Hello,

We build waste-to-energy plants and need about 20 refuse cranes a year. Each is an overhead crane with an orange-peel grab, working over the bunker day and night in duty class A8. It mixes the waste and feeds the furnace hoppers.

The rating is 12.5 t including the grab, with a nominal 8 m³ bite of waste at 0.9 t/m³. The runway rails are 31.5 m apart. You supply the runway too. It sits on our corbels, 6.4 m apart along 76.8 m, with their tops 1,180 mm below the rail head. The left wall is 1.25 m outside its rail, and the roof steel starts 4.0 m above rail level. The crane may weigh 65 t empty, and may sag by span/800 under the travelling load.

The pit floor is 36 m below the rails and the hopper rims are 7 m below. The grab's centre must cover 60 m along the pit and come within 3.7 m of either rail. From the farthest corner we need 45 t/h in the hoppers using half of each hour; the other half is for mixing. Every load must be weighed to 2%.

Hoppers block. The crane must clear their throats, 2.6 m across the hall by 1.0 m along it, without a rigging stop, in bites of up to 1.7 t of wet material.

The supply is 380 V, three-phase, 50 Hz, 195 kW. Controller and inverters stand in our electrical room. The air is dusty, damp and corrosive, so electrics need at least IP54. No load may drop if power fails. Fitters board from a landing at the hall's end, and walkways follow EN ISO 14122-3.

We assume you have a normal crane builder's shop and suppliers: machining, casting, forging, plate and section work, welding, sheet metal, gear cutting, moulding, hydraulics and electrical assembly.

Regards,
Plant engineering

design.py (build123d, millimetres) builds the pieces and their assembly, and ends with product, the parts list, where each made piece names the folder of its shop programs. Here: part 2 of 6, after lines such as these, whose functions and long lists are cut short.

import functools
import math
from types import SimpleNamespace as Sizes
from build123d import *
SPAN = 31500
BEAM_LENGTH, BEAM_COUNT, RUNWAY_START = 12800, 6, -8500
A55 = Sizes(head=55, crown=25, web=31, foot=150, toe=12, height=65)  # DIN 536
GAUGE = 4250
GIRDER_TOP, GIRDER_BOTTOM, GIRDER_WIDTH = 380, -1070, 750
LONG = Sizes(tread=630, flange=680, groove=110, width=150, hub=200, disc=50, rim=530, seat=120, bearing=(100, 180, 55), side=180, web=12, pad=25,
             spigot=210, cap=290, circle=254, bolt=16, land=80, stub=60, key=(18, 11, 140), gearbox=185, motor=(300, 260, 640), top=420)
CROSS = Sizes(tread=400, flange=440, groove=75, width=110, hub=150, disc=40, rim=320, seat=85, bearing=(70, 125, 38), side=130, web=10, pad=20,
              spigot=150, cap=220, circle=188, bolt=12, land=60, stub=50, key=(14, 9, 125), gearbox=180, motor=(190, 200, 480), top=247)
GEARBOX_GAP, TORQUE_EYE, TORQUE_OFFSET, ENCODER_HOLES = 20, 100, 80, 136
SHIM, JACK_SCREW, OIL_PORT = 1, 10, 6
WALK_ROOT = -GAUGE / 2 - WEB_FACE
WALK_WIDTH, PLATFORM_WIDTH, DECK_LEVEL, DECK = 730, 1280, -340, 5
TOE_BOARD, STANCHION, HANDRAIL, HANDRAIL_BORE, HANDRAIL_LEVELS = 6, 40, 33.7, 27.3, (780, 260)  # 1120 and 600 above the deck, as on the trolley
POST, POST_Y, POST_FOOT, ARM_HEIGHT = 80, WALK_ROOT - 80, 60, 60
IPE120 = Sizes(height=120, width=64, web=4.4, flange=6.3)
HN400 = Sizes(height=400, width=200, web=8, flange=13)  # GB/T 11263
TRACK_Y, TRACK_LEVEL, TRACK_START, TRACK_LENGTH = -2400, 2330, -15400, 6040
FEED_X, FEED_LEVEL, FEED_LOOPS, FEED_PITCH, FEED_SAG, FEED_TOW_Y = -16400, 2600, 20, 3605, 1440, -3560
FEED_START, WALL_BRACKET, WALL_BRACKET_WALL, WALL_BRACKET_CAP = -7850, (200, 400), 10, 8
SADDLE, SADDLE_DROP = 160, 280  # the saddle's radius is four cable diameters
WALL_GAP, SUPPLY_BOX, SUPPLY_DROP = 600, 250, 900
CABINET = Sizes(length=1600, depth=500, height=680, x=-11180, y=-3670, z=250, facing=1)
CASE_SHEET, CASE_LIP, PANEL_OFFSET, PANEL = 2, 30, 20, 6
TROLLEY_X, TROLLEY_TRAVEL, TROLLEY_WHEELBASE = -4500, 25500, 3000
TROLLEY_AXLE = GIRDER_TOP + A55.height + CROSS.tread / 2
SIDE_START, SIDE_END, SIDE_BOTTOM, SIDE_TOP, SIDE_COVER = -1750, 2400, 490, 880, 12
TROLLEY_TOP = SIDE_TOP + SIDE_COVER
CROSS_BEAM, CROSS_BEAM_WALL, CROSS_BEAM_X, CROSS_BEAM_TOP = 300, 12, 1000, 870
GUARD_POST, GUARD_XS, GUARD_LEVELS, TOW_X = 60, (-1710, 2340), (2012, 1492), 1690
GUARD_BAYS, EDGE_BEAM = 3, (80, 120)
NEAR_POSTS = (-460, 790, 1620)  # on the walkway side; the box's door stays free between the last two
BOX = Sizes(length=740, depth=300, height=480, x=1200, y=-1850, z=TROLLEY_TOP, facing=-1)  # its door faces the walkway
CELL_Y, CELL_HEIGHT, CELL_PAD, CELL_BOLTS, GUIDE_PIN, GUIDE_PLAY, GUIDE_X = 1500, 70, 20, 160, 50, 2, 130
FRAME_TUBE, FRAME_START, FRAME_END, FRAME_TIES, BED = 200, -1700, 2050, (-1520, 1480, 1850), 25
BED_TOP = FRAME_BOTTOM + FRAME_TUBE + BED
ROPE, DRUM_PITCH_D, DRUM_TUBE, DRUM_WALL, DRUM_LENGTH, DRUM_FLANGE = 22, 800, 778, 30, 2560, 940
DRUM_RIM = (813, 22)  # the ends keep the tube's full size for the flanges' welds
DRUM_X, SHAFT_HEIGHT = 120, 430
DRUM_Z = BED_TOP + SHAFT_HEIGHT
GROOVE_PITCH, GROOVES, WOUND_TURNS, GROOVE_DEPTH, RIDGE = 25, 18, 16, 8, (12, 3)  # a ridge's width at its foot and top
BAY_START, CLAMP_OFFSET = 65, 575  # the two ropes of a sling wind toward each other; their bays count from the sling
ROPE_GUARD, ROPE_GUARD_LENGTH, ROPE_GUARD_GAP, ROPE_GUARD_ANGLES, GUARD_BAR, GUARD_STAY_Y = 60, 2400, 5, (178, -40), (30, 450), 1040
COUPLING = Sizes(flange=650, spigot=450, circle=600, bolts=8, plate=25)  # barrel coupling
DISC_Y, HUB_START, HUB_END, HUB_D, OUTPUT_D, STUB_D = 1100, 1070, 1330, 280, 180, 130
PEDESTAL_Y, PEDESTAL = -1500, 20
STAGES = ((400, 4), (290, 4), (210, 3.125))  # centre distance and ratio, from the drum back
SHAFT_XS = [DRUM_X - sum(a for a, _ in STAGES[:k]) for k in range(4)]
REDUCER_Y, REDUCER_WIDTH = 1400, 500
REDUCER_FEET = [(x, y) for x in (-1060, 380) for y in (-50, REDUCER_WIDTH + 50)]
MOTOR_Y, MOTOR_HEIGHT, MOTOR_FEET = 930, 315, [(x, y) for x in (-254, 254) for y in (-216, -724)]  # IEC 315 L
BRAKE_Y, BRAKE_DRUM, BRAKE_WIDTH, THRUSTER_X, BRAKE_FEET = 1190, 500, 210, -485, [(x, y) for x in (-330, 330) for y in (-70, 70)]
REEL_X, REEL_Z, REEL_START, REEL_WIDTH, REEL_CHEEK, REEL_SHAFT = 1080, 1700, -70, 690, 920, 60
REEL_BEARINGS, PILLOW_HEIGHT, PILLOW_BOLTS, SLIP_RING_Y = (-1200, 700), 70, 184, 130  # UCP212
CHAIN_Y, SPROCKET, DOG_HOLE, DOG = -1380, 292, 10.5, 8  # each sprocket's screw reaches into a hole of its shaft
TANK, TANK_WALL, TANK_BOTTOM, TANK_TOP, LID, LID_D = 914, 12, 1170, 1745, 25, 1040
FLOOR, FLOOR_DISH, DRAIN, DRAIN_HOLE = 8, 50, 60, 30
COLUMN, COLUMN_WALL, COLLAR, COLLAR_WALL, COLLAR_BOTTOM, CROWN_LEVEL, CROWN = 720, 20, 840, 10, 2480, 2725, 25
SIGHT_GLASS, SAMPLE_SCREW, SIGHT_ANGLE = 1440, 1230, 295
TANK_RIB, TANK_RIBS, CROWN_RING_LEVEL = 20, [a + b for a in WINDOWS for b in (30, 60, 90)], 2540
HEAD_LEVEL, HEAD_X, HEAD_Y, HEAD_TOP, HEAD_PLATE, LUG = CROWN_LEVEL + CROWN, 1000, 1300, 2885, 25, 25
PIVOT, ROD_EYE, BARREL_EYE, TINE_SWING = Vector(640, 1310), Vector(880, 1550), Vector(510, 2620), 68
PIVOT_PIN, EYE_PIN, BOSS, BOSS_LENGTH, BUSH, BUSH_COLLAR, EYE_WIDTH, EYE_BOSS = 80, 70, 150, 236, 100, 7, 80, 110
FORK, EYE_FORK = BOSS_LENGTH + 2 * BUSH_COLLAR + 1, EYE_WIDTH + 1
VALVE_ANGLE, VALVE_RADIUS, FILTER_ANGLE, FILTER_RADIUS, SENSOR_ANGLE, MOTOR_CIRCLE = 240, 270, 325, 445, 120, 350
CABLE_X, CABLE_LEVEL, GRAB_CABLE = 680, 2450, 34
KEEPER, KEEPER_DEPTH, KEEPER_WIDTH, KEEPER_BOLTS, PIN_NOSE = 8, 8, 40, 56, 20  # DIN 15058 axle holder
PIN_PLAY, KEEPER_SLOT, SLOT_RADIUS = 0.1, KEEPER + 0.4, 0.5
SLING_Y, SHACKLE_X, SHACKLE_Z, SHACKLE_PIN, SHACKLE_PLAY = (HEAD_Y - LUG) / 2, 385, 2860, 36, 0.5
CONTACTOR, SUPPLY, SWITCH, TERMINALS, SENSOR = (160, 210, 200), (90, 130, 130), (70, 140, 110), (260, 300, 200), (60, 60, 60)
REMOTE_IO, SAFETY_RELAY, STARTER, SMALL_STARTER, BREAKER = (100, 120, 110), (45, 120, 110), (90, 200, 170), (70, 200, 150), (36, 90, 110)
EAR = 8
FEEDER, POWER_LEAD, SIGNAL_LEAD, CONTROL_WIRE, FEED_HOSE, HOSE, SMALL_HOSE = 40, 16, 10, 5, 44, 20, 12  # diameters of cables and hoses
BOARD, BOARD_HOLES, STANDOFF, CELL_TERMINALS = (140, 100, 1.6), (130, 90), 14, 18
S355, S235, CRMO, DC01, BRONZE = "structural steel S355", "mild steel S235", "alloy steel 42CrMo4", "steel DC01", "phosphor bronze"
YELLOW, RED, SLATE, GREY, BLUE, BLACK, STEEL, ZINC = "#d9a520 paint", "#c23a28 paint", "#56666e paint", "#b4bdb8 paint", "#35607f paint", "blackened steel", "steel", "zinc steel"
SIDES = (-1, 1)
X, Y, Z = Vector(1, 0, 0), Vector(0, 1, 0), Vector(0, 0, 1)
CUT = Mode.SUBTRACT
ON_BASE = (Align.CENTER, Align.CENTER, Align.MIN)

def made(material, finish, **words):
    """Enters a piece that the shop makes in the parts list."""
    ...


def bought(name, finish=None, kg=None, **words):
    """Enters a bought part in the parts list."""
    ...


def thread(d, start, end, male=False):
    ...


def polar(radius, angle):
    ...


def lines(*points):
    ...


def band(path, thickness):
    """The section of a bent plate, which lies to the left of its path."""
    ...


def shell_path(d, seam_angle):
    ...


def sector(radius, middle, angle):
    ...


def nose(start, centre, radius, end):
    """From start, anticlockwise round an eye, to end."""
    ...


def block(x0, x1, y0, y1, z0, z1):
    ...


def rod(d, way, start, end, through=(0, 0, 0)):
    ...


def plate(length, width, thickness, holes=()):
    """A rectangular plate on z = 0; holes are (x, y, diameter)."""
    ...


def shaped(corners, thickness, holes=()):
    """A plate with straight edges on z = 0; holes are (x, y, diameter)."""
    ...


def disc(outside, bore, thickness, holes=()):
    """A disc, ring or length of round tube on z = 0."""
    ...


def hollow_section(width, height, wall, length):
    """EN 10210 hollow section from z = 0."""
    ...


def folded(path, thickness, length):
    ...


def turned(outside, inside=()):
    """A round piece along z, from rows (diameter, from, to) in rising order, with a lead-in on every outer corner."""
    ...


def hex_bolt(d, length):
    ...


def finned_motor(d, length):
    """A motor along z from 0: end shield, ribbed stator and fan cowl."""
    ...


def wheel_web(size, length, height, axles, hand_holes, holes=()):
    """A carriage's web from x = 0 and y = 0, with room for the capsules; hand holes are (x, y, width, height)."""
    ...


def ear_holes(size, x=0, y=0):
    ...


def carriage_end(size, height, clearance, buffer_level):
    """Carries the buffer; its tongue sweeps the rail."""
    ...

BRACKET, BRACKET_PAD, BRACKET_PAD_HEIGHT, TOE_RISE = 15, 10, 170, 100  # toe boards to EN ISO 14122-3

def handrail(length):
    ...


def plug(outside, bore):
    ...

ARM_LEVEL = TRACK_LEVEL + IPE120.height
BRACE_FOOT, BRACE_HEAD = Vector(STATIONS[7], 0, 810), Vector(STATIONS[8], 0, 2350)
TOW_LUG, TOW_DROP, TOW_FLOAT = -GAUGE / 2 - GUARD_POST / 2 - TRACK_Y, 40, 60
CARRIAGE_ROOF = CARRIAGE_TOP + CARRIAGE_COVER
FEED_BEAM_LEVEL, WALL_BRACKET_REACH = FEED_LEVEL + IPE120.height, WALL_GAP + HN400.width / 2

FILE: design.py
@made(S235, YELLOW)
def make_festoon_post():
    return hollow_section(POST, POST, 4, ARM_LEVEL + ARM_HEIGHT + 20 - POST_FOOT)


@made(S235, YELLOW)
def make_post_foot():
    return hollow_section(60, WALK_ROOT - POST_Y - POST / 2, 4, 240)


@made(S235, YELLOW)
def make_festoon_arm():
    return hollow_section(60, ARM_HEIGHT, 4, TRACK_Y - POST_Y + POST / 2)


@made(S235, YELLOW)
def make_post_brace():
    return hollow_section(40, 40, 3, round((BRACE_HEAD - BRACE_FOOT).length, -1))


def i_beam(size, length):
    with BuildPart() as part:
        with BuildSketch():
            Rectangle(size.web, size.height, align=(Align.CENTER, Align.MIN))
            with Locations((0, size.flange / 2), (0, size.height - size.flange / 2)):
                Rectangle(size.width, size.flange)
        extrude(amount=length)
    return part.part


@bought("festoon track IPE 120, 6.04 m", YELLOW, 63, material=S235)
def make_festoon_track():
    return i_beam(IPE120, TRACK_LENGTH)


@bought("festoon track IPE 120, 12.8 m", GREY, 133, material=S235)
def make_feed_track():
    return i_beam(IPE120, BEAM_LENGTH)


@bought("rolled beam HN 400 x 200, 12.8 m", GREY, 837, material=S235)
def make_feed_beam():  # carries the track from one wall bracket to the next
    return i_beam(HN400, BEAM_LENGTH)


@made(S235, SLATE)
def make_wall_bracket():  # one at each column of the hall
    return hollow_section(*WALL_BRACKET, WALL_BRACKET_WALL, WALL_BRACKET_REACH)


@made(S235, SLATE)
def make_wall_bracket_cap():
    return plate(*[side - WALL_BRACKET_WALL for side in WALL_BRACKET], WALL_BRACKET_CAP)


@bought("enclosed isolator switch 400 A with fuses and terminals, IP65", GREY, 30)
def make_supply_box():  # the cables from the electrical room end here
    with BuildPart() as part:
        Box(500, 700, SUPPLY_BOX, align=ON_BASE)
        fillet(part.edges().filter_by(Axis.Z), 20)
        add([rod(90, Z, SUPPLY_BOX, SUPPLY_BOX + 15, (150, 200, 0)), block(138, 162, 90, 230, SUPPLY_BOX, SUPPLY_BOX + 45)])
    return part.part


def carrier(towed):
    """Four rollers on the track's lower flange and a saddle for the cables; the track's underside is z = 0."""
    with BuildPart() as part:
        with BuildSketch(Plane.XZ):
            with Locations((0, -SADDLE_DROP)):
                Circle(SADDLE)
                Circle(SADDLE - 8, mode=CUT)
                Rectangle(2 * SADDLE, SADDLE, align=(Align.CENTER, Align.MAX), mode=CUT)
        extrude(amount=80, both=True)
        add([block(-110, 110, -80, 80, -60, -10), block(-100, 100, -25, 25, -10, -1)])  # body and anti-lift pad
        for s in SIDES:
            add([block(-110, 110, s * 33, s * 42, -10, 65), block(-40, 40, s * 72, s * 80, SADDLE - SADDLE_DROP - 12, -60)])
            add([rod(50, Y, s * 8, s * 34, (x, 0, IPE120.flange + 25)) for x in (-75, 75)])
        if towed:
            add([block(-40, 40, 0, TOW_LUG - 135, -60, -10), block(-40, 40, TOW_LUG - 135, TOW_LUG - 45, -TOW_DROP - TOW_FLOAT - 25, TOW_FLOAT + 25 - TOW_DROP)])
            with BuildSketch(Plane.XZ.offset(45 - TOW_LUG)):  # the tow bolt floats in this window as wheels and tracks wander
                with Locations((0, -TOW_DROP)):
                    SlotCenterToCenter(2 * TOW_FLOAT, 30, rotation=90)
            extrude(amount=80, mode=CUT)
    return part.part


@bought("festoon cable trolley for IPE 120, saddle 320", "#5d7480 paint", 9)
def make_cable_carrier():
    return carrier(False)


@bought("festoon end clamp for IPE 120, saddle 320", "#5d7480 paint", 8)
def make_end_clamp():
    with BuildPart() as part:
        add([carrier(False), block(-110, 110, -34, 34, -10, 0), *[block(-40, 40, s * 8, s * 34, IPE120.flange, 30) for s in SIDES]])
    return part.part


@bought("festoon towing trolley for IPE 120, saddle 320, with towing window", "#5d7480 paint", 13)
def make_towing_carrier():
    return carrier(True)


TOW_PLATE, TOW_HOLE = 10, 65


@made(S235, YELLOW)
def make_tow_post():
    return hollow_section(GUARD_POST, GUARD_POST - 2 * TOW_PLATE, 4, TRACK_LEVEL - 100 - TROLLEY_TOP)


@made(S235, YELLOW)
def make_tow_plate():
    return plate(60, 200, TOW_PLATE, [(0, TOW_HOLE, 25)])


@made(S235, YELLOW)
def make_feed_mast():
    return hollow_section(POST, POST, 4, FEED_LEVEL - 100 - CARRIAGE_ROOF)


@made(S235, YELLOW)
def make_feed_arm():
    return hollow_section(60, ARM_HEIGHT, 4, -SPAN / 2 - POST / 2 - FEED_X - TOW_LUG - TOW_PLATE)


@made(S235, YELLOW)
def make_feed_plate():
    return plate(80, 200, TOW_PLATE, [(0, TOW_HOLE, 25)])


# Enclosures: x runs from the back wall to the door, y up and z along them

STAND, STAND_FOOT, ROOF_PATH = 60, 10, ((-40, -12), 90, [9, (3, -90), CABINET.depth + 74, (3, -90), 9])
GEAR_ROW = 130
CABINET_GEAR = ((TERMINALS, 540, 0), *[(size, x, GEAR_ROW) for size, x in ((CONTACTOR, 290), (SUPPLY, 110), (SWITCH, -25), (REMOTE_IO, -165), (SAFETY_RELAY, -295))], (TERMINALS, -540, 0),
                *[(size, x, -GEAR_ROW - 40) for size, x in ((STARTER, 300), (STARTER, 160), (STARTER, 20), (SMALL_STARTER, -110), (BREAKER, -220))])
BOX_TERMINALS, BOX_BOARD = (150, 0), (-200, 0)
BOARD_POSTS = [(sx * BOARD_HOLES[0] / 2, sy * BOARD_HOLES[1] / 2) for sx in SIDES for sy in SIDES]
LARGE_HOLE, SMALL_HOLE, HOLE_ROW, CELL_ROW = 48, 24, (70, 130, 190), (180, 220, 260, 300)
CABINET_INLETS = [(x, y, d) for y, d in ((450, LARGE_HOLE), (380, LARGE_HOLE), (230, SMALL_HOLE)) for x in HOLE_ROW]
CABINET_OUTLETS = [*[(x, y, SMALL_HOLE) for y in (280, 230) for x in HOLE_ROW], (HOLE_ROW[1], 330, SMALL_HOLE)]
STOP_BUTTON, CABINET_FAN, CABINET_VENT, FAN_SCREWS = (400, 300), (150, 580), (360, 580), 170
EARTH_OFFSET, EARTH_BOSS, EARTH_LUG, DOOR_SEAL = 210, 20, 4, 6
BOX_INLETS = [(x, 240, LARGE_HOLE) for x in reversed(HOLE_ROW)]
BOX_OUTLETS = [*[(x, 350, LARGE_HOLE) for x in (170, 110)], *[(x, y, SMALL_HOLE) for y in (280, 230, 180, 130) for x in (200, 150, 100)], *[(45, y, SMALL_HOLE) for y in CELL_ROW]]


def case_path(size):
    bend = (2 * CASE_SHEET, -90)
    return ((size.depth - CASE_SHEET, CASE_LIP), -90, [CASE_LIP - 6, bend, size.depth - 12, bend, size.height - 12, bend, size.depth - 12, bend, CASE_LIP - 6])


def door_screws(size):
    return [(sx * (size.length / 2 - 100), sy * (size.height / 2 - 19)) for sx in SIDES for sy in SIDES]


def case(size):
    with BuildPart() as part:
        extrude(band(case_path(size), CASE_SHEET), amount=size.length / 2, both=True)
        add([rod(3.7, X, size.depth - 5, size.depth, (0, size.height / 2 + y, z)) for z, y in door_screws(size)], mode=CUT)
    return part.part


def case_end(size, holes):
    return shaped([(0, 0), (size.depth, 0), (size.depth, size.height), (0, size.height)], CASE_SHEET, holes)


def door(size):
    return plate(size.length, size.height - 8, CASE_SHEET, [(x, y, 5.5) for x, y in door_screws(size)])


def door_seal(size):
    """A frame on the door's inner face; the rim of the opening squeezes it by 30%."""
    length, height = size.length + 0.6 * DOOR_SEAL, size.height - 2 * CASE_LIP + 0.6 * DOOR_SEAL
    with BuildPart() as part:
        with BuildSketch():
            Rectangle(length, height)
            Rectangle(length - 2 * DOOR_SEAL, height - 2 * DOOR_SEAL, mode=CUT)
        extrude(amount=-DOOR_SEAL)
    return part.part


def vent_holes(x, y):
    return [(x, y, 110), *[(x + s * FAN_SCREWS / 2, y, 3.7) for s in SIDES]]


def vent(height):
    with BuildPart() as part:
        add([turned([(109, -40, 0), (150, 0, height)]), plate(FAN_SCREWS + 20, 24, CASE_SHEET, [(s * FAN_SCREWS / 2, 0, 5.5) for s in SIDES])])
    return part.part


def unit(size):
    with BuildPart() as part:
        add(plate(size[0] + 48, 24, EAR, [(x, y, 6.6) for x, y, _ in ear_holes(size)]))
        Box(*size, align=ON_BASE)
    return part.part


@made(DC01, GREY)
def make_cabinet_case():
    return case(CABINET)


@made(DC01, GREY)
def make_cabinet_left_end():
    return case_end(CABINET, [*CABINET_INLETS, *vent_holes(*CABINET_VENT)])


@made(DC01, GREY)
def make_cabinet_right_end():
    return case_end(CABINET, [*CABINET_OUTLETS, (*STOP_BUTTON, 22.5), *vent_holes(*CABINET_FAN)])


@made(DC01, GREY)
def make_cabinet_door():
    return door(CABINET)


@made(DC01, GREY)
def make_cabinet_roof():
    return folded(ROOF_PATH, CASE_SHEET, CABINET.length + 80)


@made(S235, GREY)
def make_cabinet_panel():
    return plate(CABINET.length - 120, CABINET.height - 2 * CASE_SHEET, PANEL, [hole for gear in CABINET_GEAR for hole in ear_holes(*gear)])


@made(S235, SLATE)
def make_cabinet_leg():
    return hollow_section(STAND, STAND, 4, CABINET.z - DECK_LEVEL - STAND_FOOT)


@made(S235, SLATE)
def make_cabinet_foot():
    return plate(STAND + 40, STAND + 40, STAND_FOOT)


@made(DC01, YELLOW)
def make_box_case():
    return case(BOX)


@made(DC01, YELLOW)
def make_box_left_end():
    return case_end(BOX, BOX_INLETS)


@made(DC01, YELLOW)
def make_box_right_end():
    return case_end(BOX, BOX_OUTLETS)


@made(DC01, YELLOW)
def make_box_door():
    return door(BOX)


@made(S235, YELLOW)
def make_box_panel():
    return plate(BOX.length - 60, BOX.height - 2 * CASE_SHEET, PANEL, [*ear_holes(TERMINALS, *BOX_TERMINALS), *[(BOX_BOARD[0] + x, BOX_BOARD[1] + y, 4.2) for x, y in BOARD_POSTS]])


def grommet(hole, cable):
    return turned([(hole, -8, 0), (hole + 8, 0, 6), (cable + 6, 6, 20)], [(cable, -8, 20)])


@bought("cable grommet with strain relief for 30 to 40 mm cable, IP67", "black rubber", 0.02, material="rubber EPDM")
def make_large_grommet():
    return grommet(LARGE_HOLE, FEEDER)


@bought("cable grommet with strain relief for 8 to 16 mm cable, IP67", "black rubber", 0.008, material="rubber EPDM")
def make_small_grommet():
    return grommet(SMALL_HOLE, POWER_LEAD)


@bought("TAPPING 4.8x13")
def make_door_screw():
    with BuildPart() as part:
        add([rod(9.5, Z, 0, 3.5), rod(4.8, Z, -13, 0)])
    return part.part


@bought("main contactor 3-pole 160 A with 125 A fuses, coil 24 V", "dark grey plastic", 9, material="PA6")
def make_contactor():
    return unit(CONTACTOR)


@bought("power supply 380 V to 24 V 10 A, with fused input", GREY, 1.2)
def make_power_supply():
    return unit(SUPPLY)


@bought("Profinet switch 24 V with fibre port", "dark grey plastic", 0.6, material="PA6")
def make_network_switch():
    return unit(SWITCH)


@bought("Profinet remote I/O 24 V: 16 inputs, 4 analogue inputs, 16 protected outputs of 2 A", "dark grey plastic", 0.6, material="PA6")
def make_control_module():
    return unit(REMOTE_IO)


@bought("two-channel safety relay 24 V", "yellow plastic", 0.3, material="PA6")
def make_safety_relay():
    return unit(SAFETY_RELAY)


@bought("safety motor starter 380 V: breaker 1 to 1.6 A and two contactors in series, coils 24 V", "dark grey plastic", 1.5, material="PA6")
def make_brake_starter():
    return unit(STARTER)


@bought("motor starter 380 V 30 kW: breaker with overload release 54 to 65 A and contactor, coil 24 V", "dark grey plastic", 2.6, material="PA6")
def make_grab_starter():
    return unit(STARTER)


@bought("reversing motor starter 380 V 7.5 kW: breaker with overload release 13 to 20 A, two interlocked contactors and brake contact, coils 24 V", "dark grey plastic", 1.8, material="PA6")
def make_winch_starter():
    return unit(STARTER)


@bought("motor starter 380 V 4 kW: breaker with overload release 7 to 10 A and contactor, coil 24 V", "dark grey plastic", 0.9, material="PA6")
def make_clam_starter():
    return unit(SMALL_STARTER)


@bought("residual current breaker 220 V, C 10 A, 30 mA", "grey plastic", 0.25, material="PA6")
def make_lighting_breaker():
    return unit(BREAKER)


@bought("terminal block set 1000 V 300 A with earth bar", "grey plastic", 6, material="PA6")
def make_terminal_block():
    return unit(TERMINALS)


@bought("photoelectric distance switch 24 V, 10 m, two set points, side view, IP67", "dark grey plastic", 0.4, material="PA6")
def make_limit_sensor():  # looks along the rail at an end stop: first slow, then stop
    with BuildPart() as part:
        add([unit(SENSOR), rod(20, X, -SENSOR[0] / 2 - 1, 0, (0, 0, 45))])
    return part.part


@bought("photoelectric distance switch 24 V, 10 m, two set points, end view, IP67", "dark grey plastic", 0.4, material="PA6")
def make_top_limit_sensor():  # looks down at a grab's head, and backs up the encoder
    with BuildPart() as part:
        add([unit(SENSOR), rod(20, Z, 0, SENSOR[2] + 1)])
    return part.part


@bought("laser scanner 24 V for the waste's height, IP67", "dark grey plastic", 1, material="PA6")
def make_laser_scanner():
    with BuildPart() as part:
        add([unit(SENSOR), rod(56, Z, SENSOR[2], 110)])
    return part.part


@bought("emergency stop button 22 mm, two break contacts", "red plastic", 0.06, material="PA6", threads=[thread(22, (0, 0, 0), (0, 0, -45), True)])
def make_stop_button():
    return turned([(22, -45, 0), (30, 0, 20), (40, 20, 34)])


@bought("ring nut M22 x 1.5", "black plastic", 0.004, material="PA6", threads=[thread(22, (0, 0, 0), (0, 0, 8))])
def make_button_nut():
    return disc(30, 22, 8)


@bought("filter fan 24 V 6 W with hood", "#1f4a55 plastic", 0.8, material="ABS")
def make_cabinet_fan():
    return vent(130)


@bought("outlet air filter with grille", "#1f4a55 plastic", 0.2, material="ABS")
def make_cabinet_vent():
    return vent(25)


@bought("self-adhesive EPDM foam strip 6 x 6, 4.5 m", "black rubber", 0.03, material="foam")
def make_cabinet_seal():
    return door_seal(CABINET)


@bought("self-adhesive EPDM foam strip 6 x 6, 2.4 m", "black rubber", 0.015, material="foam")
def make_box_seal():
    return door_seal(BOX)


@made(S235, STEEL)
def make_earth_boss():  # left bare
    return plate(40, 40, EARTH_BOSS, [(0, 0, 10)])


@bought("earth cable lug DIN 46235, 50 mm2, hole 10.5", ZINC, 0.04, material="copper")
def make_earth_lug():
    with BuildPart() as part:
        add([plate(22, 28, EARTH_LUG, [(0, 0, 10.5)]), rod(14, Y, 13, 38, (0, 0, 7.5))])
    return part.part


@made("FR4", "green plastic")
def make_summing_board():  # adds the four load cells' signals
    return plate(*BOARD, [(x, y, 3.2) for x, y in BOARD_POSTS])


@bought(f"STANDOFF M3x{STANDOFF}")
def make_standoff():
    return disc(4.2, 3, STANDOFF)


@bought("ISO7045 M3x6")
def make_board_screw():
    with BuildPart() as part:
        add([rod(5.6, Z, 0, 2.4), rod(3, Z, -6, 0)])
    return part.part


# Trolley

SIDE_LENGTH, SIDE_HEIGHT, SIDE_MIDDLE = SIDE_END - SIDE_START, SIDE_TOP - SIDE_BOTTOM, (SIDE_START + SIDE_END) / 2
SIDE_COVER_WIDTH, TROLLEY_BUFFER_LEVEL, SERVICE_DECK, MOTOR_DECK_LENGTH = 2 * CROSS.side + 30, 700, 970, 2100
SIDE_HOLES, SIDE_HAND_HOLE = ((-CROSS_BEAM_X, 150), (450, 80), (CROSS_BEAM_X, 150)), (420, 130)
MOTOR_DECK, SIDE_RAIL = -GUARD_XS[0] - EDGE_BEAM[0] / 2 - CROSS_BEAM_X - CROSS_BEAM / 2, GUARD_XS[1] - GUARD_XS[0] + GUARD_POST
BED_WIDTH, BED_OPENING = 2600, (-380, 760, -1430, 1320)
CELL_FOOT, MOTOR_FOOT, MACHINE_FOOT, REDUCER_FOOT = 18, 35, 28, 46
STOOL = (100, SHAFT_HEIGHT - MOTOR_HEIGHT, 700)
STOOL_Y = sum(y for _, y in MOTOR_FEET) / len(MOTOR_FEET)
SCANNER, TOP_LIMIT, SIDE_SENSOR, CHAIN_GUARD_Y = (-640, -900), (-640, -500), (-1000, 90), CHAIN_Y - 60


@made(S355, YELLOW)
def make_side_web():
    level = TROLLEY_AXLE - SIDE_BOTTOM
    return wheel_web(CROSS, SIDE_LENGTH, SIDE_HEIGHT, [(s * TROLLEY_WHEELBASE / 2 - SIDE_START, level) for s in SIDES],
                     [(-SIDE_START, level + 20, *SIDE_HAND_HOLE)], [(x - SIDE_START, level + 20, d) for x, d in SIDE_HOLES])


@made(S355, YELLOW)
def make_side_cover():
    return plate(SIDE_LENGTH, SIDE_COVER_WIDTH, SIDE_COVER, ear_holes(SENSOR, *SIDE_SENSOR))


@made(S355, YELLOW)
def make_side_floor():
    return plate(TROLLEY_WHEELBASE - CROSS.flange - 100, SIDE_COVER_WIDTH, SIDE_COVER)


@made(S355, YELLOW)
def make_side_end():
    return carriage_end(CROSS, SIDE_HEIGHT, SIDE_BOTTOM - GIRDER_TOP - A55.height, TROLLEY_BUFFER_LEVEL - SIDE_BOTTOM)


@made(S355, YELLOW)
def make_cross_beam():
    return hollow_section(CROSS_BEAM, CROSS_BEAM, CROSS_BEAM_WALL, GAUGE - 2 * CROSS.side)


SERVICE_PLATE = 6
SERVICE_PATH, MOTOR_DECK_PATH = (((SERVICE_PLATE, -100), 90, [92, (8, -90), width - 16 - 2 * SERVICE_PLATE, (8, -90), 92]) for width in (SERVICE_DECK, MOTOR_DECK))


@made(S235, YELLOW)
def make_service_deck():
    return folded(SERVICE_PATH, SERVICE_PLATE, GAUGE - SIDE_COVER_WIDTH)


@made(S235, YELLOW)
def make_motor_deck():  # beside hoist motor and brake, between the gearmotors
    return folded(MOTOR_DECK_PATH, SERVICE_PLATE, MOTOR_DECK_LENGTH)


@made(S355, YELLOW)
def make_edge_beam():  # carries a deck and the middle guard posts
    return hollow_section(*EDGE_BEAM, 6, GAUGE - 2 * CROSS.side)


@made(S235, YELLOW)
def make_guard_post():
    return hollow_section(GUARD_POST, GUARD_POST, 4, GUARD_LEVELS[0] + 30 - TROLLEY_TOP)


@made(S235, YELLOW)
def make_guard_rail():
    return handrail(GAUGE + GUARD_POST)


@made(S235, YELLOW)
def make_side_rail():
    return handrail(SIDE_RAIL)


@made(S235, YELLOW)
def make_guard_toe_board():
    return plate(GAUGE - SIDE_COVER_WIDTH, TOE_RISE + SIDE_COVER, TOE_BOARD)


@made(S235, YELLOW)
def make_side_toe_board():
    return plate(SIDE_RAIL, TOE_RISE, TOE_BOARD)


@made(S235, YELLOW)
def make_near_rail():  # on the walkway side, up to the step
    return handrail(NEAR_POSTS[-1] - GUARD_XS[0] + GUARD_POST)


@made(S235, YELLOW)
def make_near_toe_board():  # ends at the trolley's box, which closes the rest
    return plate(NEAR_POSTS[1] - GUARD_XS[0] + GUARD_POST, TOE_RISE, TOE_BOARD)


@made(S355, YELLOW)
def make_cell_seat():
    return plate(360, 260, CELL_PAD, [(GUIDE_X, 0, GUIDE_PIN + 0.4), *[(0, s * CELL_BOLTS / 2, 12) for s in SIDES]])


@made(S355, YELLOW)
def make_cell_pad():  # set out on the frame from the trolley's pins, which stand free in these holes
    return plate(360, 260, CELL_PAD, [(GUIDE_X, 0, GUIDE_PIN + 2 * GUIDE_PLAY)])


@made(S355, STEEL)
def make_guide_pin():
    return turned([(GUIDE_PIN, 0, 2 * CELL_PAD + CELL_HEIGHT + 30)])


@bought("compression load cell 10 t, 2 mV/V, with foot plate", "stainless steel", 6)
def make_load_cell():
    with BuildPart() as part:
        add(plate(120, CELL_BOLTS + 40, CELL_FOOT, [(0, s * CELL_BOLTS / 2, 13.5) for s in SIDES]))
        add([rod(110, Z, CELL_FOOT, CELL_HEIGHT - 8), rod(50, Z, CELL_FOOT, CELL_HEIGHT)])
    return part.part


@made(S355, YELLOW)
def make_frame_beam():
    return hollow_section(FRAME_TUBE, FRAME_TUBE, 10, FRAME_TIES[-1] + FRAME_TUBE / 2 + 10 - FRAME_START)


@made(S355, YELLOW)
def make_frame_tie():
    return hollow_section(FRAME_TUBE, FRAME_TUBE, 10, 2 * CROSS_BEAM_X - FRAME_TUBE)


@made(S355, YELLOW)
def make_hoist_bed():
    x0, x1, y0, y1 = BED_OPENING
    with BuildPart() as part:
        with BuildSketch():
            with Locations((0, (FRAME_START + FRAME_END) / 2)):
                Rectangle(BED_WIDTH, FRAME_END - FRAME_START)
            with Locations(((x0 + x1) / 2, (y0 + y1) / 2)):
                RectangleRounded(x1 - x0, y1 - y0, 60, mode=CUT)
            with Locations(*[(DRUM_X + x, REDUCER_Y + y) for x, y in REDUCER_FEET]):
                Circle(12, mode=CUT)
            with Locations(*[(SHAFT_XS[3] + x, BRAKE_Y + y) for x, y in BRAKE_FEET]):
                Circle(10, mode=CUT)
            with Locations(*[(x, CHAIN_GUARD_Y + y) for y, _, x in CHAIN_GUARD_BOLTS]):
                Circle(5, mode=CUT)
            with Locations(*[(x, y) for sensor in (SCANNER, TOP_LIMIT) for x, y, _ in ear_holes(SENSOR, *sensor)]):
                Circle(3, mode=CUT)
        extrude(amount=BED)
    return part.part


# Hoist; the drum's pieces lie along z

STUB_END = -PEDESTAL_Y + PEDESTAL + LONG.pad + SHIM
OUTPUT_KEY, KEY_PLAY, INPUT_D, MOTOR_SHAFT = (45, OUTPUT_D / 2 + 10), 0.4, 60, 80  # two DIN 6885 keys: their width, and their tops from the axis
BAYS = [(s * SLING_Y, s * e) for s in SIDES for e in SIDES]  # each rope's sling, and the way from it to the rope's clamps, which is its groove's hand
CLAMP_YS = [y + hand * CLAMP_OFFSET for y, hand in BAYS]
CLAMP_ANGLES, CLAMP_GROOVE = (290, 310), 25
COUPLING_BOLTS = [polar(COUPLING.circle / 2, k * 360 / COUPLING.bolts) for k in range(COUPLING.bolts)]
REDUCER, HOIST_MOTOR = "three-stage helical gearbox reducer 50:1, 90 kN m", "crane motor IEC 315 L, 380 V 132 kW, 990 rpm, IP55"
SLIP_RING, PILLOW_BLOCK = "slip ring unit 4 x 80 A and 8 x 10 A, IP65", "pillow block bearing UCP212"


def half_ridge(hand):
    """Half a turn of what stands between two grooves; hand is 1 for a right-hand helix and -1 for a left-hand one. A groove's round floor is drawn as three flats"""
    (foot, top), floor, sunk = RIDGE, DRUM_TUBE / 2, 2
    root = foot + (foot - top) * sunk / GROOVE_DEPTH
    with BuildPart() as part:
        with BuildLine():
            Helix(GROOVE_PITCH, GROOVE_PITCH / 2, floor, lefthand=hand < 0)
        with BuildSketch(Plane.XZ):
            Polygon((floor - sunk, -root / 2), (floor + GROOVE_DEPTH, -top / 2), (floor + GROOVE_DEPTH, top / 2), (floor - sunk, root / 2), align=None)
        sweep(is_frenet=True)
    return part.part


@bought("grooved crane rope drum JB/T 9006, 800 x 2560, for four 22 mm ropes: right- and left-hand grooves turned in the shell, tapped M20 for the clamps", STEEL, 1500, material=S355,
        threads=[thread(20, *[polar(r, a) + Z * z for r in (DRUM_TUBE / 2, DRUM_TUBE / 2 - DRUM_WALL)]) for z in CLAMP_YS for a in CLAMP_ANGLES])
def make_drum_shell():  # too large for the lathe, so it comes from a drum maker
    ridges = {hand: half_ridge(hand) for hand in SIDES}
    with BuildPart() as part:
        Cylinder(DRUM_TUBE / 2, DRUM_LENGTH, rotation=(0, 0, 45))
        add([rod(DRUM_RIM[0], Z, s * (DRUM_LENGTH / 2 - DRUM_RIM[1]), s * DRUM_LENGTH / 2) for s in SIDES])
        Cylinder(DRUM_TUBE / 2 - DRUM_WALL, DRUM_LENGTH, mode=CUT)
        add([rod(20, polar(1, a), DRUM_TUBE / 2 - 2 * DRUM_WALL, DRUM_PITCH_D / 2, (0, 0, z)) for z in CLAMP_YS for a in CLAMP_ANGLES], mode=CUT)
        add([Pos(0, 0, y + hand * (BAY_START + k * GROOVE_PITCH / 2)) * Rot(90 - 90 * hand, 0, 180 * (k + 1)) * ridges[hand] for y, hand in BAYS for k in range(2 * GROOVES + 2)])
    return part.part


@bought("rope clamp plate GB/T 5975 for 22 mm rope", ZINC, 0.6)
def make_rope_clamp():  # its grooves are 2 mm shallower than the rope
    with BuildPart() as part:
        add(plate(70, 80, 28, [(0, 0, 22)]))
        add([rod(ROPE, X, -35, 35, (0, s * CLAMP_GROOVE, ROPE / 2 - 2)) for s in SIDES], mode=CUT)
    return part.part


@made(S355, BLUE)
def make_drum_flange():
    return disc(DRUM_FLANGE, HUB_D, 20, [(250, 0, 30)])


@made(S355, BLUE)
def make_drum_disc():  # trimmed to the shell's measured bore
    return disc(DRUM_TUBE - 2 * DRUM_WALL, HUB_D, 25, [(250, 0, 30)])


@made(S355, BLUE)
def make_drive_flange():
    return disc(DRUM_FLANGE, COUPLING.spigot, COUPLING.plate, [(p.X, p.Y, 24) for p in COUPLING_BOLTS])


@bought("barrel drum coupling 120 kN m, flange 650, bore 180 with two keyways; it takes 1.5 degrees of tilt and 4 mm of end float", STEEL, 230)
def make_drum_coupling():  # from the drum's middle; hub, barrels and housing are drawn as one
    face = DRUM_LENGTH / 2 + COUPLING.plate
    with BuildPart() as part:
        add(turned([(HUB_D, HUB_START, face - 140), (COUPLING.spigot - 0.1, face - 140, face), (COUPLING.flange, face, HUB_END)], [(OUTPUT_D, HUB_START, HUB_END)]))
        add(block(-OUTPUT_KEY[1] - KEY_PLAY, OUTPUT_KEY[1] + KEY_PLAY, -OUTPUT_KEY[0] / 2, OUTPUT_KEY[0] / 2, HUB_START, HUB_END), mode=CUT)
        add([rod(25, Z, face, HUB_END, p) for p in COUPLING_BOLTS], mode=CUT)
    return part.part


@made(S355, BLUE)
def make_tail_hub():
    return turned([(HUB_D, 0, HUB_END - HUB_START)], [(STUB_D, 0, HUB_END - HUB_START)])


@made(CRMO, STEEL)
def make_drum_stub():  # pressed into the tail hub, 0.09 tight
    hub, end = HUB_END - HUB_START, STUB_END - HUB_START
    floor = Vector((STUB_D - 5) / 2 - DOG + 0.75, 0, -CHAIN_Y - SPROCKET_SCREW - HUB_START)
    with BuildPart() as part:
        add(turned([(STUB_D + 0.09, 0, hub), (STUB_D + 15, hub, hub + 15), (STUB_D - 5, hub + 15, end - LONG.bearing[2]), (LONG.bearing[0] + 0.02, end - LONG.bearing[2], end)]))
        add([rod(DOG_HOLE, X, 0, DOG, floor), Solid.make_cone(DOG_HOLE / 2, 0, 0.3 * DOG_HOLE, Plane(floor, z_dir=-X))], mode=CUT)
    return part.part


@made(S355, YELLOW)
def make_pedestal():
    with BuildPart() as part:
        with BuildSketch():
            make_face([*nose((380, 150), Vector(0, SHAFT_HEIGHT), 185, (-380, 150)), *lines((-380, 150), (-380, 0), (380, 0), (380, 150))])
            with Locations((0, SHAFT_HEIGHT)):
                Circle(LONG.spigot / 2 + 2, mode=CUT)
        extrude(amount=PEDESTAL, dir=Z)
    return part.part


@made(S355, YELLOW)
def make_pedestal_gusset():
    return shaped([(0, 0), (150, 0), (150, 30), (30, 300), (0, 300)], PEDESTAL)


ROPE_GUARD_AXES = [polar((DRUM_PITCH_D + ROPE + ROPE_GUARD) / 2 + ROPE_GUARD_GAP + GUARD_BAR[0], a) + Y * SHAFT_HEIGHT for a in ROPE_GUARD_ANGLES]


@made(S355, YELLOW)
def make_rope_guard():  # stands clear of the rope clamps, and carries the bars
    return disc(ROPE_GUARD, ROPE_GUARD - 20, ROPE_GUARD_LENGTH)


@made(S355, YELLOW)
def make_guard_bar():  # closer to the ridges than a rope is thick, so slack ropes stay in their grooves when the grab lands
    return plate(*GUARD_BAR, PEDESTAL)


def guard_stay(k):
    """Holds a guard from behind, and stands beside the bed's opening."""
    side, (x, y, _) = SIDES[k], ROPE_GUARD_AXES[k]
    toe = BED_OPENING[k] - DRUM_X + side * 10
    with BuildPart() as part:
        with BuildSketch():
            Polygon((toe + side * 120, 0), (toe, 0), (x, y - 55), (x, y + 55), (x + side * 70, y + 55), (toe + side * 120, 50), align=None)
            with Locations((x, y)):
                Circle(ROPE_GUARD / 2, mode=CUT)
        extrude(amount=BED, dir=Z)
    return part.part


@made(S355, YELLOW)
def make_guard_stay():
    return guard_stay(0)


@made(S355, YELLOW)
def make_lower_guard_stay():
    return guard_stay(1)


def gear_radii(stage):
    distance, ratio = STAGES[stage]
    return distance * ratio / (1 + ratio), distance / (1 + ratio)


GEAR_FACES = ((35, 285), (290, 465), (165, 285))
GEAR_SHAFTS = (OUTPUT_D - 0.04, 110, 80, INPUT_D - 0.03)


def gear_shaft(k):
    """A shaft of the reducer along y, with its wheel and pinion drawn at their pitch circles."""
    with BuildPart() as part:
        add(rod(GEAR_SHAFTS[k], Y, (HUB_START - REDUCER_Y + 10, 0, 0, -190)[k], REDUCER_WIDTH))
        if k < 3:
            add(rod(2 * gear_radii(k)[0] - 1, Y, *GEAR_FACES[k]))
        if k > 0:
            add(rod(2 * gear_radii(k - 1)[1], Y, *GEAR_FACES[k - 1]))
        if k == 0:
            add([block(-OUTPUT_KEY[1], OUTPUT_KEY[1], -315, -75, -OUTPUT_KEY[0] / 2, OUTPUT_KEY[0] / 2), rod(OUTPUT_D + 40, Y, HUB_END - REDUCER_Y, -25)])
            add(rod(16, Y, REDUCER_WIDTH - 40, REDUCER_WIDTH), mode=CUT)
        if k == 3:
            add(block(0, INPUT_D / 2 + 4, -185, -80, -9, 9))
    return part.part


@bought(REDUCER, BLUE, 720, threads=[thread(6, (0, REDUCER_WIDTH + 20, s * ENCODER_HOLES / 2), (0, REDUCER_WIDTH + 6, s * ENCODER_HOLES / 2)) for s in SIDES])
def make_reducer_case():  # about the output's axis
    x0, x1, xs = -1120, 440, [x - DRUM_X for x in SHAFT_XS]
    with BuildPart() as part:
        with BuildSketch(Plane.XZ) as outline:
            Polygon((x0, -SHAFT_HEIGHT), (x1, -SHAFT_HEIGHT), (x1, 400), (-500, 400), (x0, 220), align=None)
            fillet([v for v in outline.vertices() if v.Y > 0], 120)
        extrude(amount=REDUCER_WIDTH, dir=Y)
        add([block(x0, x1, -85, REDUCER_WIDTH + 85, -SHAFT_HEIGHT, REDUCER_FOOT - SHAFT_HEIGHT), block(x0 - 30, x1 + 30, -15, REDUCER_WIDTH + 15, -25, 25)])  # feet and split flange
        add([rod(d + 90, Y, -20, REDUCER_WIDTH + 20, (x, 0, 0)) for x, d in zip(xs, GEAR_SHAFTS)])
        add([block(x - 12, x + 12, -15, REDUCER_WIDTH + 15, -SHAFT_HEIGHT, 0) for x in xs])
        add([block(-350, 150, 100, 400, 400, 415), rod(50, Z, 415, 470, (50, 250, 0)), rod(40, X, x1, x1 + 40, (0, 250, -340))])  # lid, breather and drain
        add([block(-660, 380, 30, REDUCER_WIDTH - 30, -380, 335), block(-1060, -660, 30, REDUCER_WIDTH - 30, -380, 185)], mode=CUT)
        add([rod(d + 0.1, Y, -20 if k in (0, 3) else -0.1, REDUCER_WIDTH + 0.1, (x, 0, 0)) for k, (x, d) in enumerate(zip(xs, GEAR_SHAFTS))], mode=CUT)
        add([rod(26, Z, -SHAFT_HEIGHT, REDUCER_FOOT - SHAFT_HEIGHT, (x, y, 0)) for x, y in REDUCER_FEET], mode=CUT)
        add([rod(30, Y, REDUCER_WIDTH, REDUCER_WIDTH + 20), *[rod(6, Y, REDUCER_WIDTH + 6, REDUCER_WIDTH + 20, (0, 0, s * ENCODER_HOLES / 2)) for s in SIDES]], mode=CUT)
    return part.part

@bought(REDUCER, STEEL, 680, threads=[thread(16, (0, REDUCER_WIDTH, 0), (0, REDUCER_WIDTH - 40, 0))])
def make_reducer_output():
    return gear_shaft(0)


@bought(REDUCER, STEEL, 250)
def make_reducer_third_shaft():
    return gear_shaft(1)


@bought(REDUCER, STEEL, 95)
def make_reducer_second_shaft():
    return gear_shaft(2)


@bought(REDUCER, STEEL, 21)
def make_reducer_input():
    return gear_shaft(3)


@bought(HOIST_MOTOR, BLUE, 780)
def make_hoist_motor():  # about the shaft's shoulder
    with BuildPart() as part:
        add(Rot(90, 0, 0) * finned_motor(610, 1250))
        add([block(s * 170, s * 310, -790, -150, -MOTOR_HEIGHT, MOTOR_FOOT - MOTOR_HEIGHT) for s in SIDES])
        add([*[block(s * 170, s * 200, -700, -240, -MOTOR_HEIGHT, -150) for s in SIDES], block(-150, 150, -520, -180, 230, 420)])
        add([rod(28, Z, -MOTOR_HEIGHT, MOTOR_FOOT - MOTOR_HEIGHT, (x, y, 0)) for x, y in MOTOR_FEET], mode=CUT)
        add([rod(95.1, Y, -900.1, 0), rod(342, Y, -760, -140)], mode=CUT)
    return part.part


@bought(HOIST_MOTOR, STEEL, 320)
def make_hoist_rotor():
    with BuildPart() as part:
        add([rod(95, Y, -900, 5), rod(340, Y, -750, -150), rod(MOTOR_SHAFT - 0.03, Y, 5, 170), block(0, MOTOR_SHAFT / 2 + 5, 20, 160, -11, 11)])
    return part.part


@bought("flexible pin coupling with 500 mm brake drum, bores 80 and 60", STEEL, 135)
def make_brake_coupling():  # about the drum's middle
    start, end, half = MOTOR_Y + 5 - BRAKE_Y, REDUCER_Y - 70 - BRAKE_Y, BRAKE_WIDTH / 2
    with BuildPart() as part:
        add([rod(150, Y, start, end), rod(280, Y, -half - 75, -half), rod(BRAKE_DRUM, Y, -half, half)])
        add(rod(BRAKE_DRUM - 40, Y, 30 - half, half) - rod(150, Y, 30 - half, half), mode=CUT)
        add([rod(MOTOR_SHAFT, Y, start, start + 170), block(0, MOTOR_SHAFT / 2 + 5.4, start, start + 170, -11, 11)], mode=CUT)
        add([rod(INPUT_D, Y, end - 120, end), block(0, INPUT_D / 2 + 4.4, end - 120, end, -9, 9)], mode=CUT)
    return part.part


@bought("spring-applied drum brake 500 mm, 3600 N m, with 380 V thruster", "dark grey paint", 200)
def make_hoist_brake():
    base, arm, top, half = MACHINE_FOOT - SHAFT_HEIGHT, BRAKE_DRUM / 2 + 20, BRAKE_DRUM / 2 + 130, BRAKE_WIDTH / 2 - 5
    with BuildPart() as part:
        add(rod(BRAKE_DRUM + 60, Y, -half, half) & block(-top, top, -half, half, -145, 145))  # shoes
        add([block(THRUSTER_X - 35, 370, -half, half, -SHAFT_HEIGHT, base), *[block(s * arm, s * (arm + 55), -45, 45, base, top) for s in SIDES]])  # base and arms
        add([rod(30, X, -arm, arm + 80, (0, 0, top - 50)), block(THRUSTER_X - 35, -arm, -25, 25, top, top + 40)])  # tie rod and lever
        add([rod(140, Z, base, 130, X * THRUSTER_X), rod(30, Z, 130, top, X * THRUSTER_X), rod(60, Z, -60, top, X * (-arm - 100))])  # thruster and spring tube
        add([rod(BRAKE_DRUM + 2.5, Y, -half, half), *[rod(22, Z, -SHAFT_HEIGHT, base, (x, y, 0)) for x, y in BRAKE_FEET]], mode=CUT)
    return part.part


@made(S355, YELLOW)
def make_motor_stool():
    with BuildPart() as part:
        Box(STOOL[0], STOOL[2], STOOL[1], align=ON_BASE)
        with Locations(*[(0, y - STOOL_Y, STOOL[1]) for _, y in MOTOR_FEET[:2]]):
            Hole(12, 52)
    return part.part


REEL_SHAFT_SPAN = (CHAIN_Y - 50, REEL_BEARINGS[1] + SLIP_RING_Y + 90)
STAND_TOP = REEL_Z - PILLOW_HEIGHT
REEL_PLATE, REEL_PATH, REEL_TURNS, REEL_TAIL, REEL_SLOT = 8, shell_path(DRUM_PITCH_D - GRAB_CABLE, 0), WOUND_TURNS, 570, (215, 50)  # the cable pays out as fast as the ropes
SET_SCREW, INSERT_SCREW, ROTOR_SCREW, SPROCKET_SCREW = 12, -31, -40, -22
CORE, CORES, CORE_CIRCLE, REEL_HOLE = 7, 5, 12.2, 25  # three phases, earth, and a bundle of control cores


@made(S235, YELLOW)
def make_reel_core():  # the cable's tail enters by the slot
    with BuildPart() as part:
        extrude(band(REEL_PATH, REEL_PLATE), amount=REEL_WIDTH, dir=Z)
        extrude(Pos(0, 0, REEL_TAIL - REEL_START - 25) * sector(DRUM_PITCH_D, *REEL_SLOT), amount=50, dir=Z, mode=CUT)
    return part.part


@made(S235, YELLOW)
def make_reel_cheek():
    return disc(REEL_CHEEK, REEL_SHAFT, REEL_PLATE, [(p.X, p.Y, 160) for p in (polar(220, a) for a in range(0, 360, 60))])


@made(S355, STEEL)
def make_reel_shaft():  # bright tube; the cable's cores run through it to the slip rings
    with BuildPart() as part:
        add(disc(REEL_SHAFT, REEL_SHAFT - 20, REEL_SHAFT_SPAN[1] - REEL_SHAFT_SPAN[0]))
        add([rod(d, X, 0, REEL_SHAFT, (0, 0, z - REEL_SHAFT_SPAN[0])) for d, z in ((REEL_HOLE, REEL_TAIL), (DOG_HOLE, CHAIN_Y + SPROCKET_SCREW))], mode=CUT)
    return part.part


@bought("open grommet for a 25 mm hole, bore 22", "black rubber", 0.004, material="rubber EPDM")
def make_reel_grommet():
    with BuildPart() as part:
        add([rod(REEL_HOLE, Z, -8, 0), rod(REEL_HOLE + 7, Z, 0, 3)])
        Hole(REEL_HOLE / 2 - 1.5)
    return part.part


@made(S355, YELLOW)
def make_reel_stand():
    return hollow_section(140, 80, 6, STAND_TOP - BED - BED_TOP)


@made(S355, YELLOW)
def make_reel_stand_cap():
    return shaped([(-130, -55), (130, -55), (130, SLIP_RING_Y + 25), (-130, SLIP_RING_Y + 25)], BED, [(s * PILLOW_BOLTS / 2, y, 16) for s in SIDES for y in (0, SLIP_RING_Y)])


def footed(d, start, end, bore):
    with BuildPart() as part:
        add([block(-120, 120, -30, 30, -PILLOW_HEIGHT, 27 - PILLOW_HEIGHT), rod(d, Y, start, end)])
        add([rod(bore, Y, start, end), *[rod(18, Z, -PILLOW_HEIGHT, 0, (s * PILLOW_BOLTS / 2, 0, 0)) for s in SIDES]], mode=CUT)
    return part.part


def set_thread(bore, z):
    return [thread(10, (bore / 2 + SET_SCREW, 0, z), (bore / 2, 0, z))]


def collared(hub, z):
    """A hub, tapped for a set screw."""
    with BuildPart() as part:
        add(hub)
        add(rod(10, X, 0, SPROCKET, (0, 0, z)), mode=CUT)
    return part.part


@bought(PILLOW_BLOCK, BLUE, 3.4)
def make_pillow_block():
    return footed(136, -22, 22, 85.1)


@bought(PILLOW_BLOCK, STEEL, 1.4, threads=set_thread(REEL_SHAFT, INSERT_SCREW))
def make_pillow_insert():
    return collared(turned([(85, -40, 25)], [(REEL_SHAFT, -40, 25)]), INSERT_SCREW)


@bought(SLIP_RING, GREY, 9)
def make_slip_ring_case():
    with BuildPart() as part:
        add([footed(136, -30, 280, 90.1), rod(136, Y, 280, 300)])
    return part.part


@bought(SLIP_RING, "brass", 4, threads=set_thread(REEL_SHAFT, ROTOR_SCREW))
def make_slip_ring_rotor():
    return collared(turned([(90, -50, 270)], [(REEL_SHAFT, -50, 90), (0, 90, 270)]), ROTOR_SCREW)


def sprocket(bore):  # drawn to the root circle
    return collared(turned([(bore + 60, -35, -8), (SPROCKET, -8, 8), (bore + 60, 8, 35)], [(bore, -35, 35)]), SPROCKET_SCREW)


@bought("sprocket 16B-1, 38 teeth, bore 125", STEEL, 13, threads=set_thread(STUB_D - 5, SPROCKET_SCREW))
def make_drum_sprocket():
    return sprocket(STUB_D - 5)


@bought("sprocket 16B-1, 38 teeth, bore 60", STEEL, 11, threads=set_thread(REEL_SHAFT, SPROCKET_SCREW))
def make_reel_sprocket():
    return sprocket(REEL_SHAFT)


@bought(f"ISO4026 M10x{SET_SCREW}")
def make_set_screw():
    return turned([(10, -SET_SCREW, 0)])


@bought(f"ISO4026 M10x{SET_SCREW + DOG}")
def make_sprocket_screw():
    return turned([(10, -SET_SCREW - DOG, 0)])


@bought("soft tube plug for 60 x 10", "black rubber", 0.02, material="TPE")
def make_tube_plug():
    return plug(REEL_SHAFT, REEL_SHAFT - 20)


CHAIN_GUARD, CHAIN_GUARD_SPAN, CHAIN_GUARD_BOLTS = 3, (DRUM_X - 180, REEL_X + 175), [(-32, 0, x) for x in (560, 1180)]
CHAIN_GUARD_PATH = ((-55, 0), 0, [47, (8, 90), REEL_Z + 170 - BED_TOP, (5, -90), 95])


@made(S235, YELLOW)
def make_chain_guard():  # lifts off over the drum's stub
    with BuildPart() as part:
        extrude(Pos(0, 0, CHAIN_GUARD_SPAN[0]) * band(CHAIN_GUARD_PATH, CHAIN_GUARD), amount=CHAIN_GUARD_SPAN[1] - CHAIN_GUARD_SPAN[0], dir=Z)
        add([block(-60, 10, 0, SHAFT_HEIGHT + 75, CHAIN_GUARD_SPAN[0], DRUM_X + 120), *[rod(11, Y, 0, CHAIN_GUARD, p) for p in CHAIN_GUARD_BOLTS]], mode=CUT)
    return part.part


CHAIN_RUN = Vector(REEL_X - DRUM_X, 0, REEL_Z - DRUM_Z)


@bought("roller chain 16B-1, 114 links", BLACK, 8)
def make_reel_chain():
    with BuildPart() as part:
        with BuildSketch():
            SlotCenterToCenter(CHAIN_RUN.length, SPROCKET + 40)
            SlotCenterToCenter(CHAIN_RUN.length, SPROCKET + 0.2, mode=CUT)
        extrude(amount=14, both=True)
    return part.part


# Grab body. Lugs and tines are drawn with x outward and y up.

FLOOR_LINE = [(0, -FLOOR_DISH), (60, -FLOOR_DISH), (TANK / 2 - 40, 0), (TANK / 2 + 40, 0)]
PUMP_FLANGE, MOTOR_FLANGE, PUMP_SEAL, VALVE_SEAL, VALVE_PORT, DRAIN_WASHER = 14, 14, (310, 5), (66, 4), 44, 2
MOTOR_BOLTS = [polar(MOTOR_CIRCLE / 2, a) for a in range(45, 360, 90)]
VALVE_EAR = 112
VALVE_BOLTS = [Vector(VALVE_RADIUS, s * VALVE_EAR).rotate(Axis.Z, VALVE_ANGLE) for s in SIDES]
SENSOR_BOLTS = [Vector(VALVE_RADIUS, x).rotate(Axis.Z, SENSOR_ANGLE) for x, _, _ in ear_holes(SENSOR)]
CABLE_ARM, CABLE_ARM_PATH = 5, ((-45, -60), 90, [45, (10, -90), 70, (10, -90), 45])
PLATE_ANGLE, PLATE_SWEEP, PLATE_HEIGHT, RATING_SHEET = 300, 18, 105, 1
COLUMN_PATH, COLLAR_PATH = shell_path(COLUMN, 60), shell_path(COLLAR, 60)
PLATE_PATH = (tuple(polar(COLLAR / 2 + 1.1, PLATE_ANGLE - PLATE_SWEEP / 2)), PLATE_ANGLE - PLATE_SWEEP / 2 + 90, [(COLLAR / 2 + 1.1, PLATE_SWEEP)])


def keeper_offset(pin):
    return pin / 2 - KEEPER_DEPTH + SLOT_RADIUS + KEEPER_WIDTH / 2


def keeper_holes(centre, pin, angle):
    return [centre + Vector(keeper_offset(pin) + 6, s * KEEPER_BOLTS / 2).rotate(Axis.Z, angle) for s in SIDES]


PIVOT_KEEPER, CROWN_KEEPER, ROD_KEEPER = 125, 90, 20  # the side of each pin on which its keeper lies


def lug(corners, centre, radius, pin, keeper_angle):
    with BuildPart() as part:
        with BuildSketch():
            make_face([*lines(*corners), *nose(corners[-1], centre, radius, corners[0])])
            with Locations(centre):
                Circle(pin / 2, mode=CUT)
            with Locations(*keeper_holes(centre, pin, keeper_angle)):
                Circle(5, mode=CUT)
        extrude(amount=LUG, dir=Z)
    return part.part


def pin(d, grip):
    """The keeper's slot begins at the outer face of the fork, z = 0."""
    with BuildPart() as part:
        add(turned([(d - PIN_PLAY, -grip - 3, PIN_NOSE)]))
        with BuildSketch(Plane.XZ):
            with Locations((d / 2 - KEEPER_DEPTH, 0)):
                RectangleRounded(d / 2, KEEPER_SLOT, SLOT_RADIUS, align=Align.MIN)
        extrude(amount=d, both=True, mode=CUT)
    return part.part


@made(S355, RED)
def make_tank_shell():
    with BuildPart() as part:
        add(disc(TANK, TANK - 2 * TANK_WALL, TANK_TOP - TANK_BOTTOM))
        add([rod(d, polar(1, SIGHT_ANGLE), 0, TANK, Z * (z - TANK_BOTTOM)) for d, z in ((20, SIGHT_GLASS), (10, SAMPLE_SCREW))], mode=CUT)
    return part.part


@bought("oil sight glass M20", BLACK, 0.05, threads=[thread(20, (0, 0, 0), (0, 0, -TANK_WALL), True)])
def make_sight_glass():
    with BuildPart() as part:
        add(hex_bolt(20, TANK_WALL))
        add(rod(20, Z, 10, 13), mode=CUT)
    return part.part


@made(S235, RED)
def make_tank_floor():
    with BuildPart() as part:
        with BuildSketch(Plane.XZ):
            Polygon(*FLOOR_LINE, *[(r, z - FLOOR) for r, z in reversed(FLOOR_LINE)], align=None)
        revolve(axis=Axis.Z)
        Hole(DRAIN_HOLE / 2)
    return part.part


@made(S355, RED)
def make_drain_boss():
    with BuildPart() as part:
        add(turned([(DRAIN, 0, DRAIN)]))
        Hole(12)
    return part.part


@made(S355, RED)
def make_tank_lid():
    taps = [*[(p, 16) for p in MOTOR_BOLTS], *[(p, 12) for p in VALVE_BOLTS], *[(p, 6) for p in SENSOR_BOLTS], (polar(FILTER_RADIUS - 35, FILTER_ANGLE), 24)]
    ports = [(Vector(VALVE_RADIUS, s * VALVE_PORT).rotate(Axis.Z, VALVE_ANGLE), 60) for s in SIDES]  # pressure and return, under the valve block
    return disc(LID_D, 300, LID, [(p.X, p.Y, d) for p, d in taps + ports])


@made(S355, RED)
def make_tank_rib():  # takes the column's pull through the lid into the shell; its foot backs the floor when the grab lands
    root, toe, heel = (math.sqrt(r ** 2 - (TANK_RIB / 2) ** 2) for r in (TANK / 2 - TANK_WALL, FLOOR_LINE[1][0], FLOOR_LINE[2][0]))
    return shaped([(toe, TANK_BOTTOM - FLOOR_DISH), (heel, TANK_BOTTOM), (root, TANK_BOTTOM + 25), (root, TANK_TOP), (COLUMN / 2 - 60, TANK_TOP),
                   (root - 100, TANK_BOTTOM + 110), (toe, TANK_BOTTOM)], TANK_RIB)


@made(S355, RED)
def make_pivot_lug():
    root = math.sqrt((TANK / 2) ** 2 - (FORK / 2) ** 2)
    return lug([(LID_D / 2 - 20, TANK_TOP), (root, TANK_TOP), (root, TANK_BOTTOM + 15)], PIVOT, 105, PIVOT_PIN, PIVOT_KEEPER)
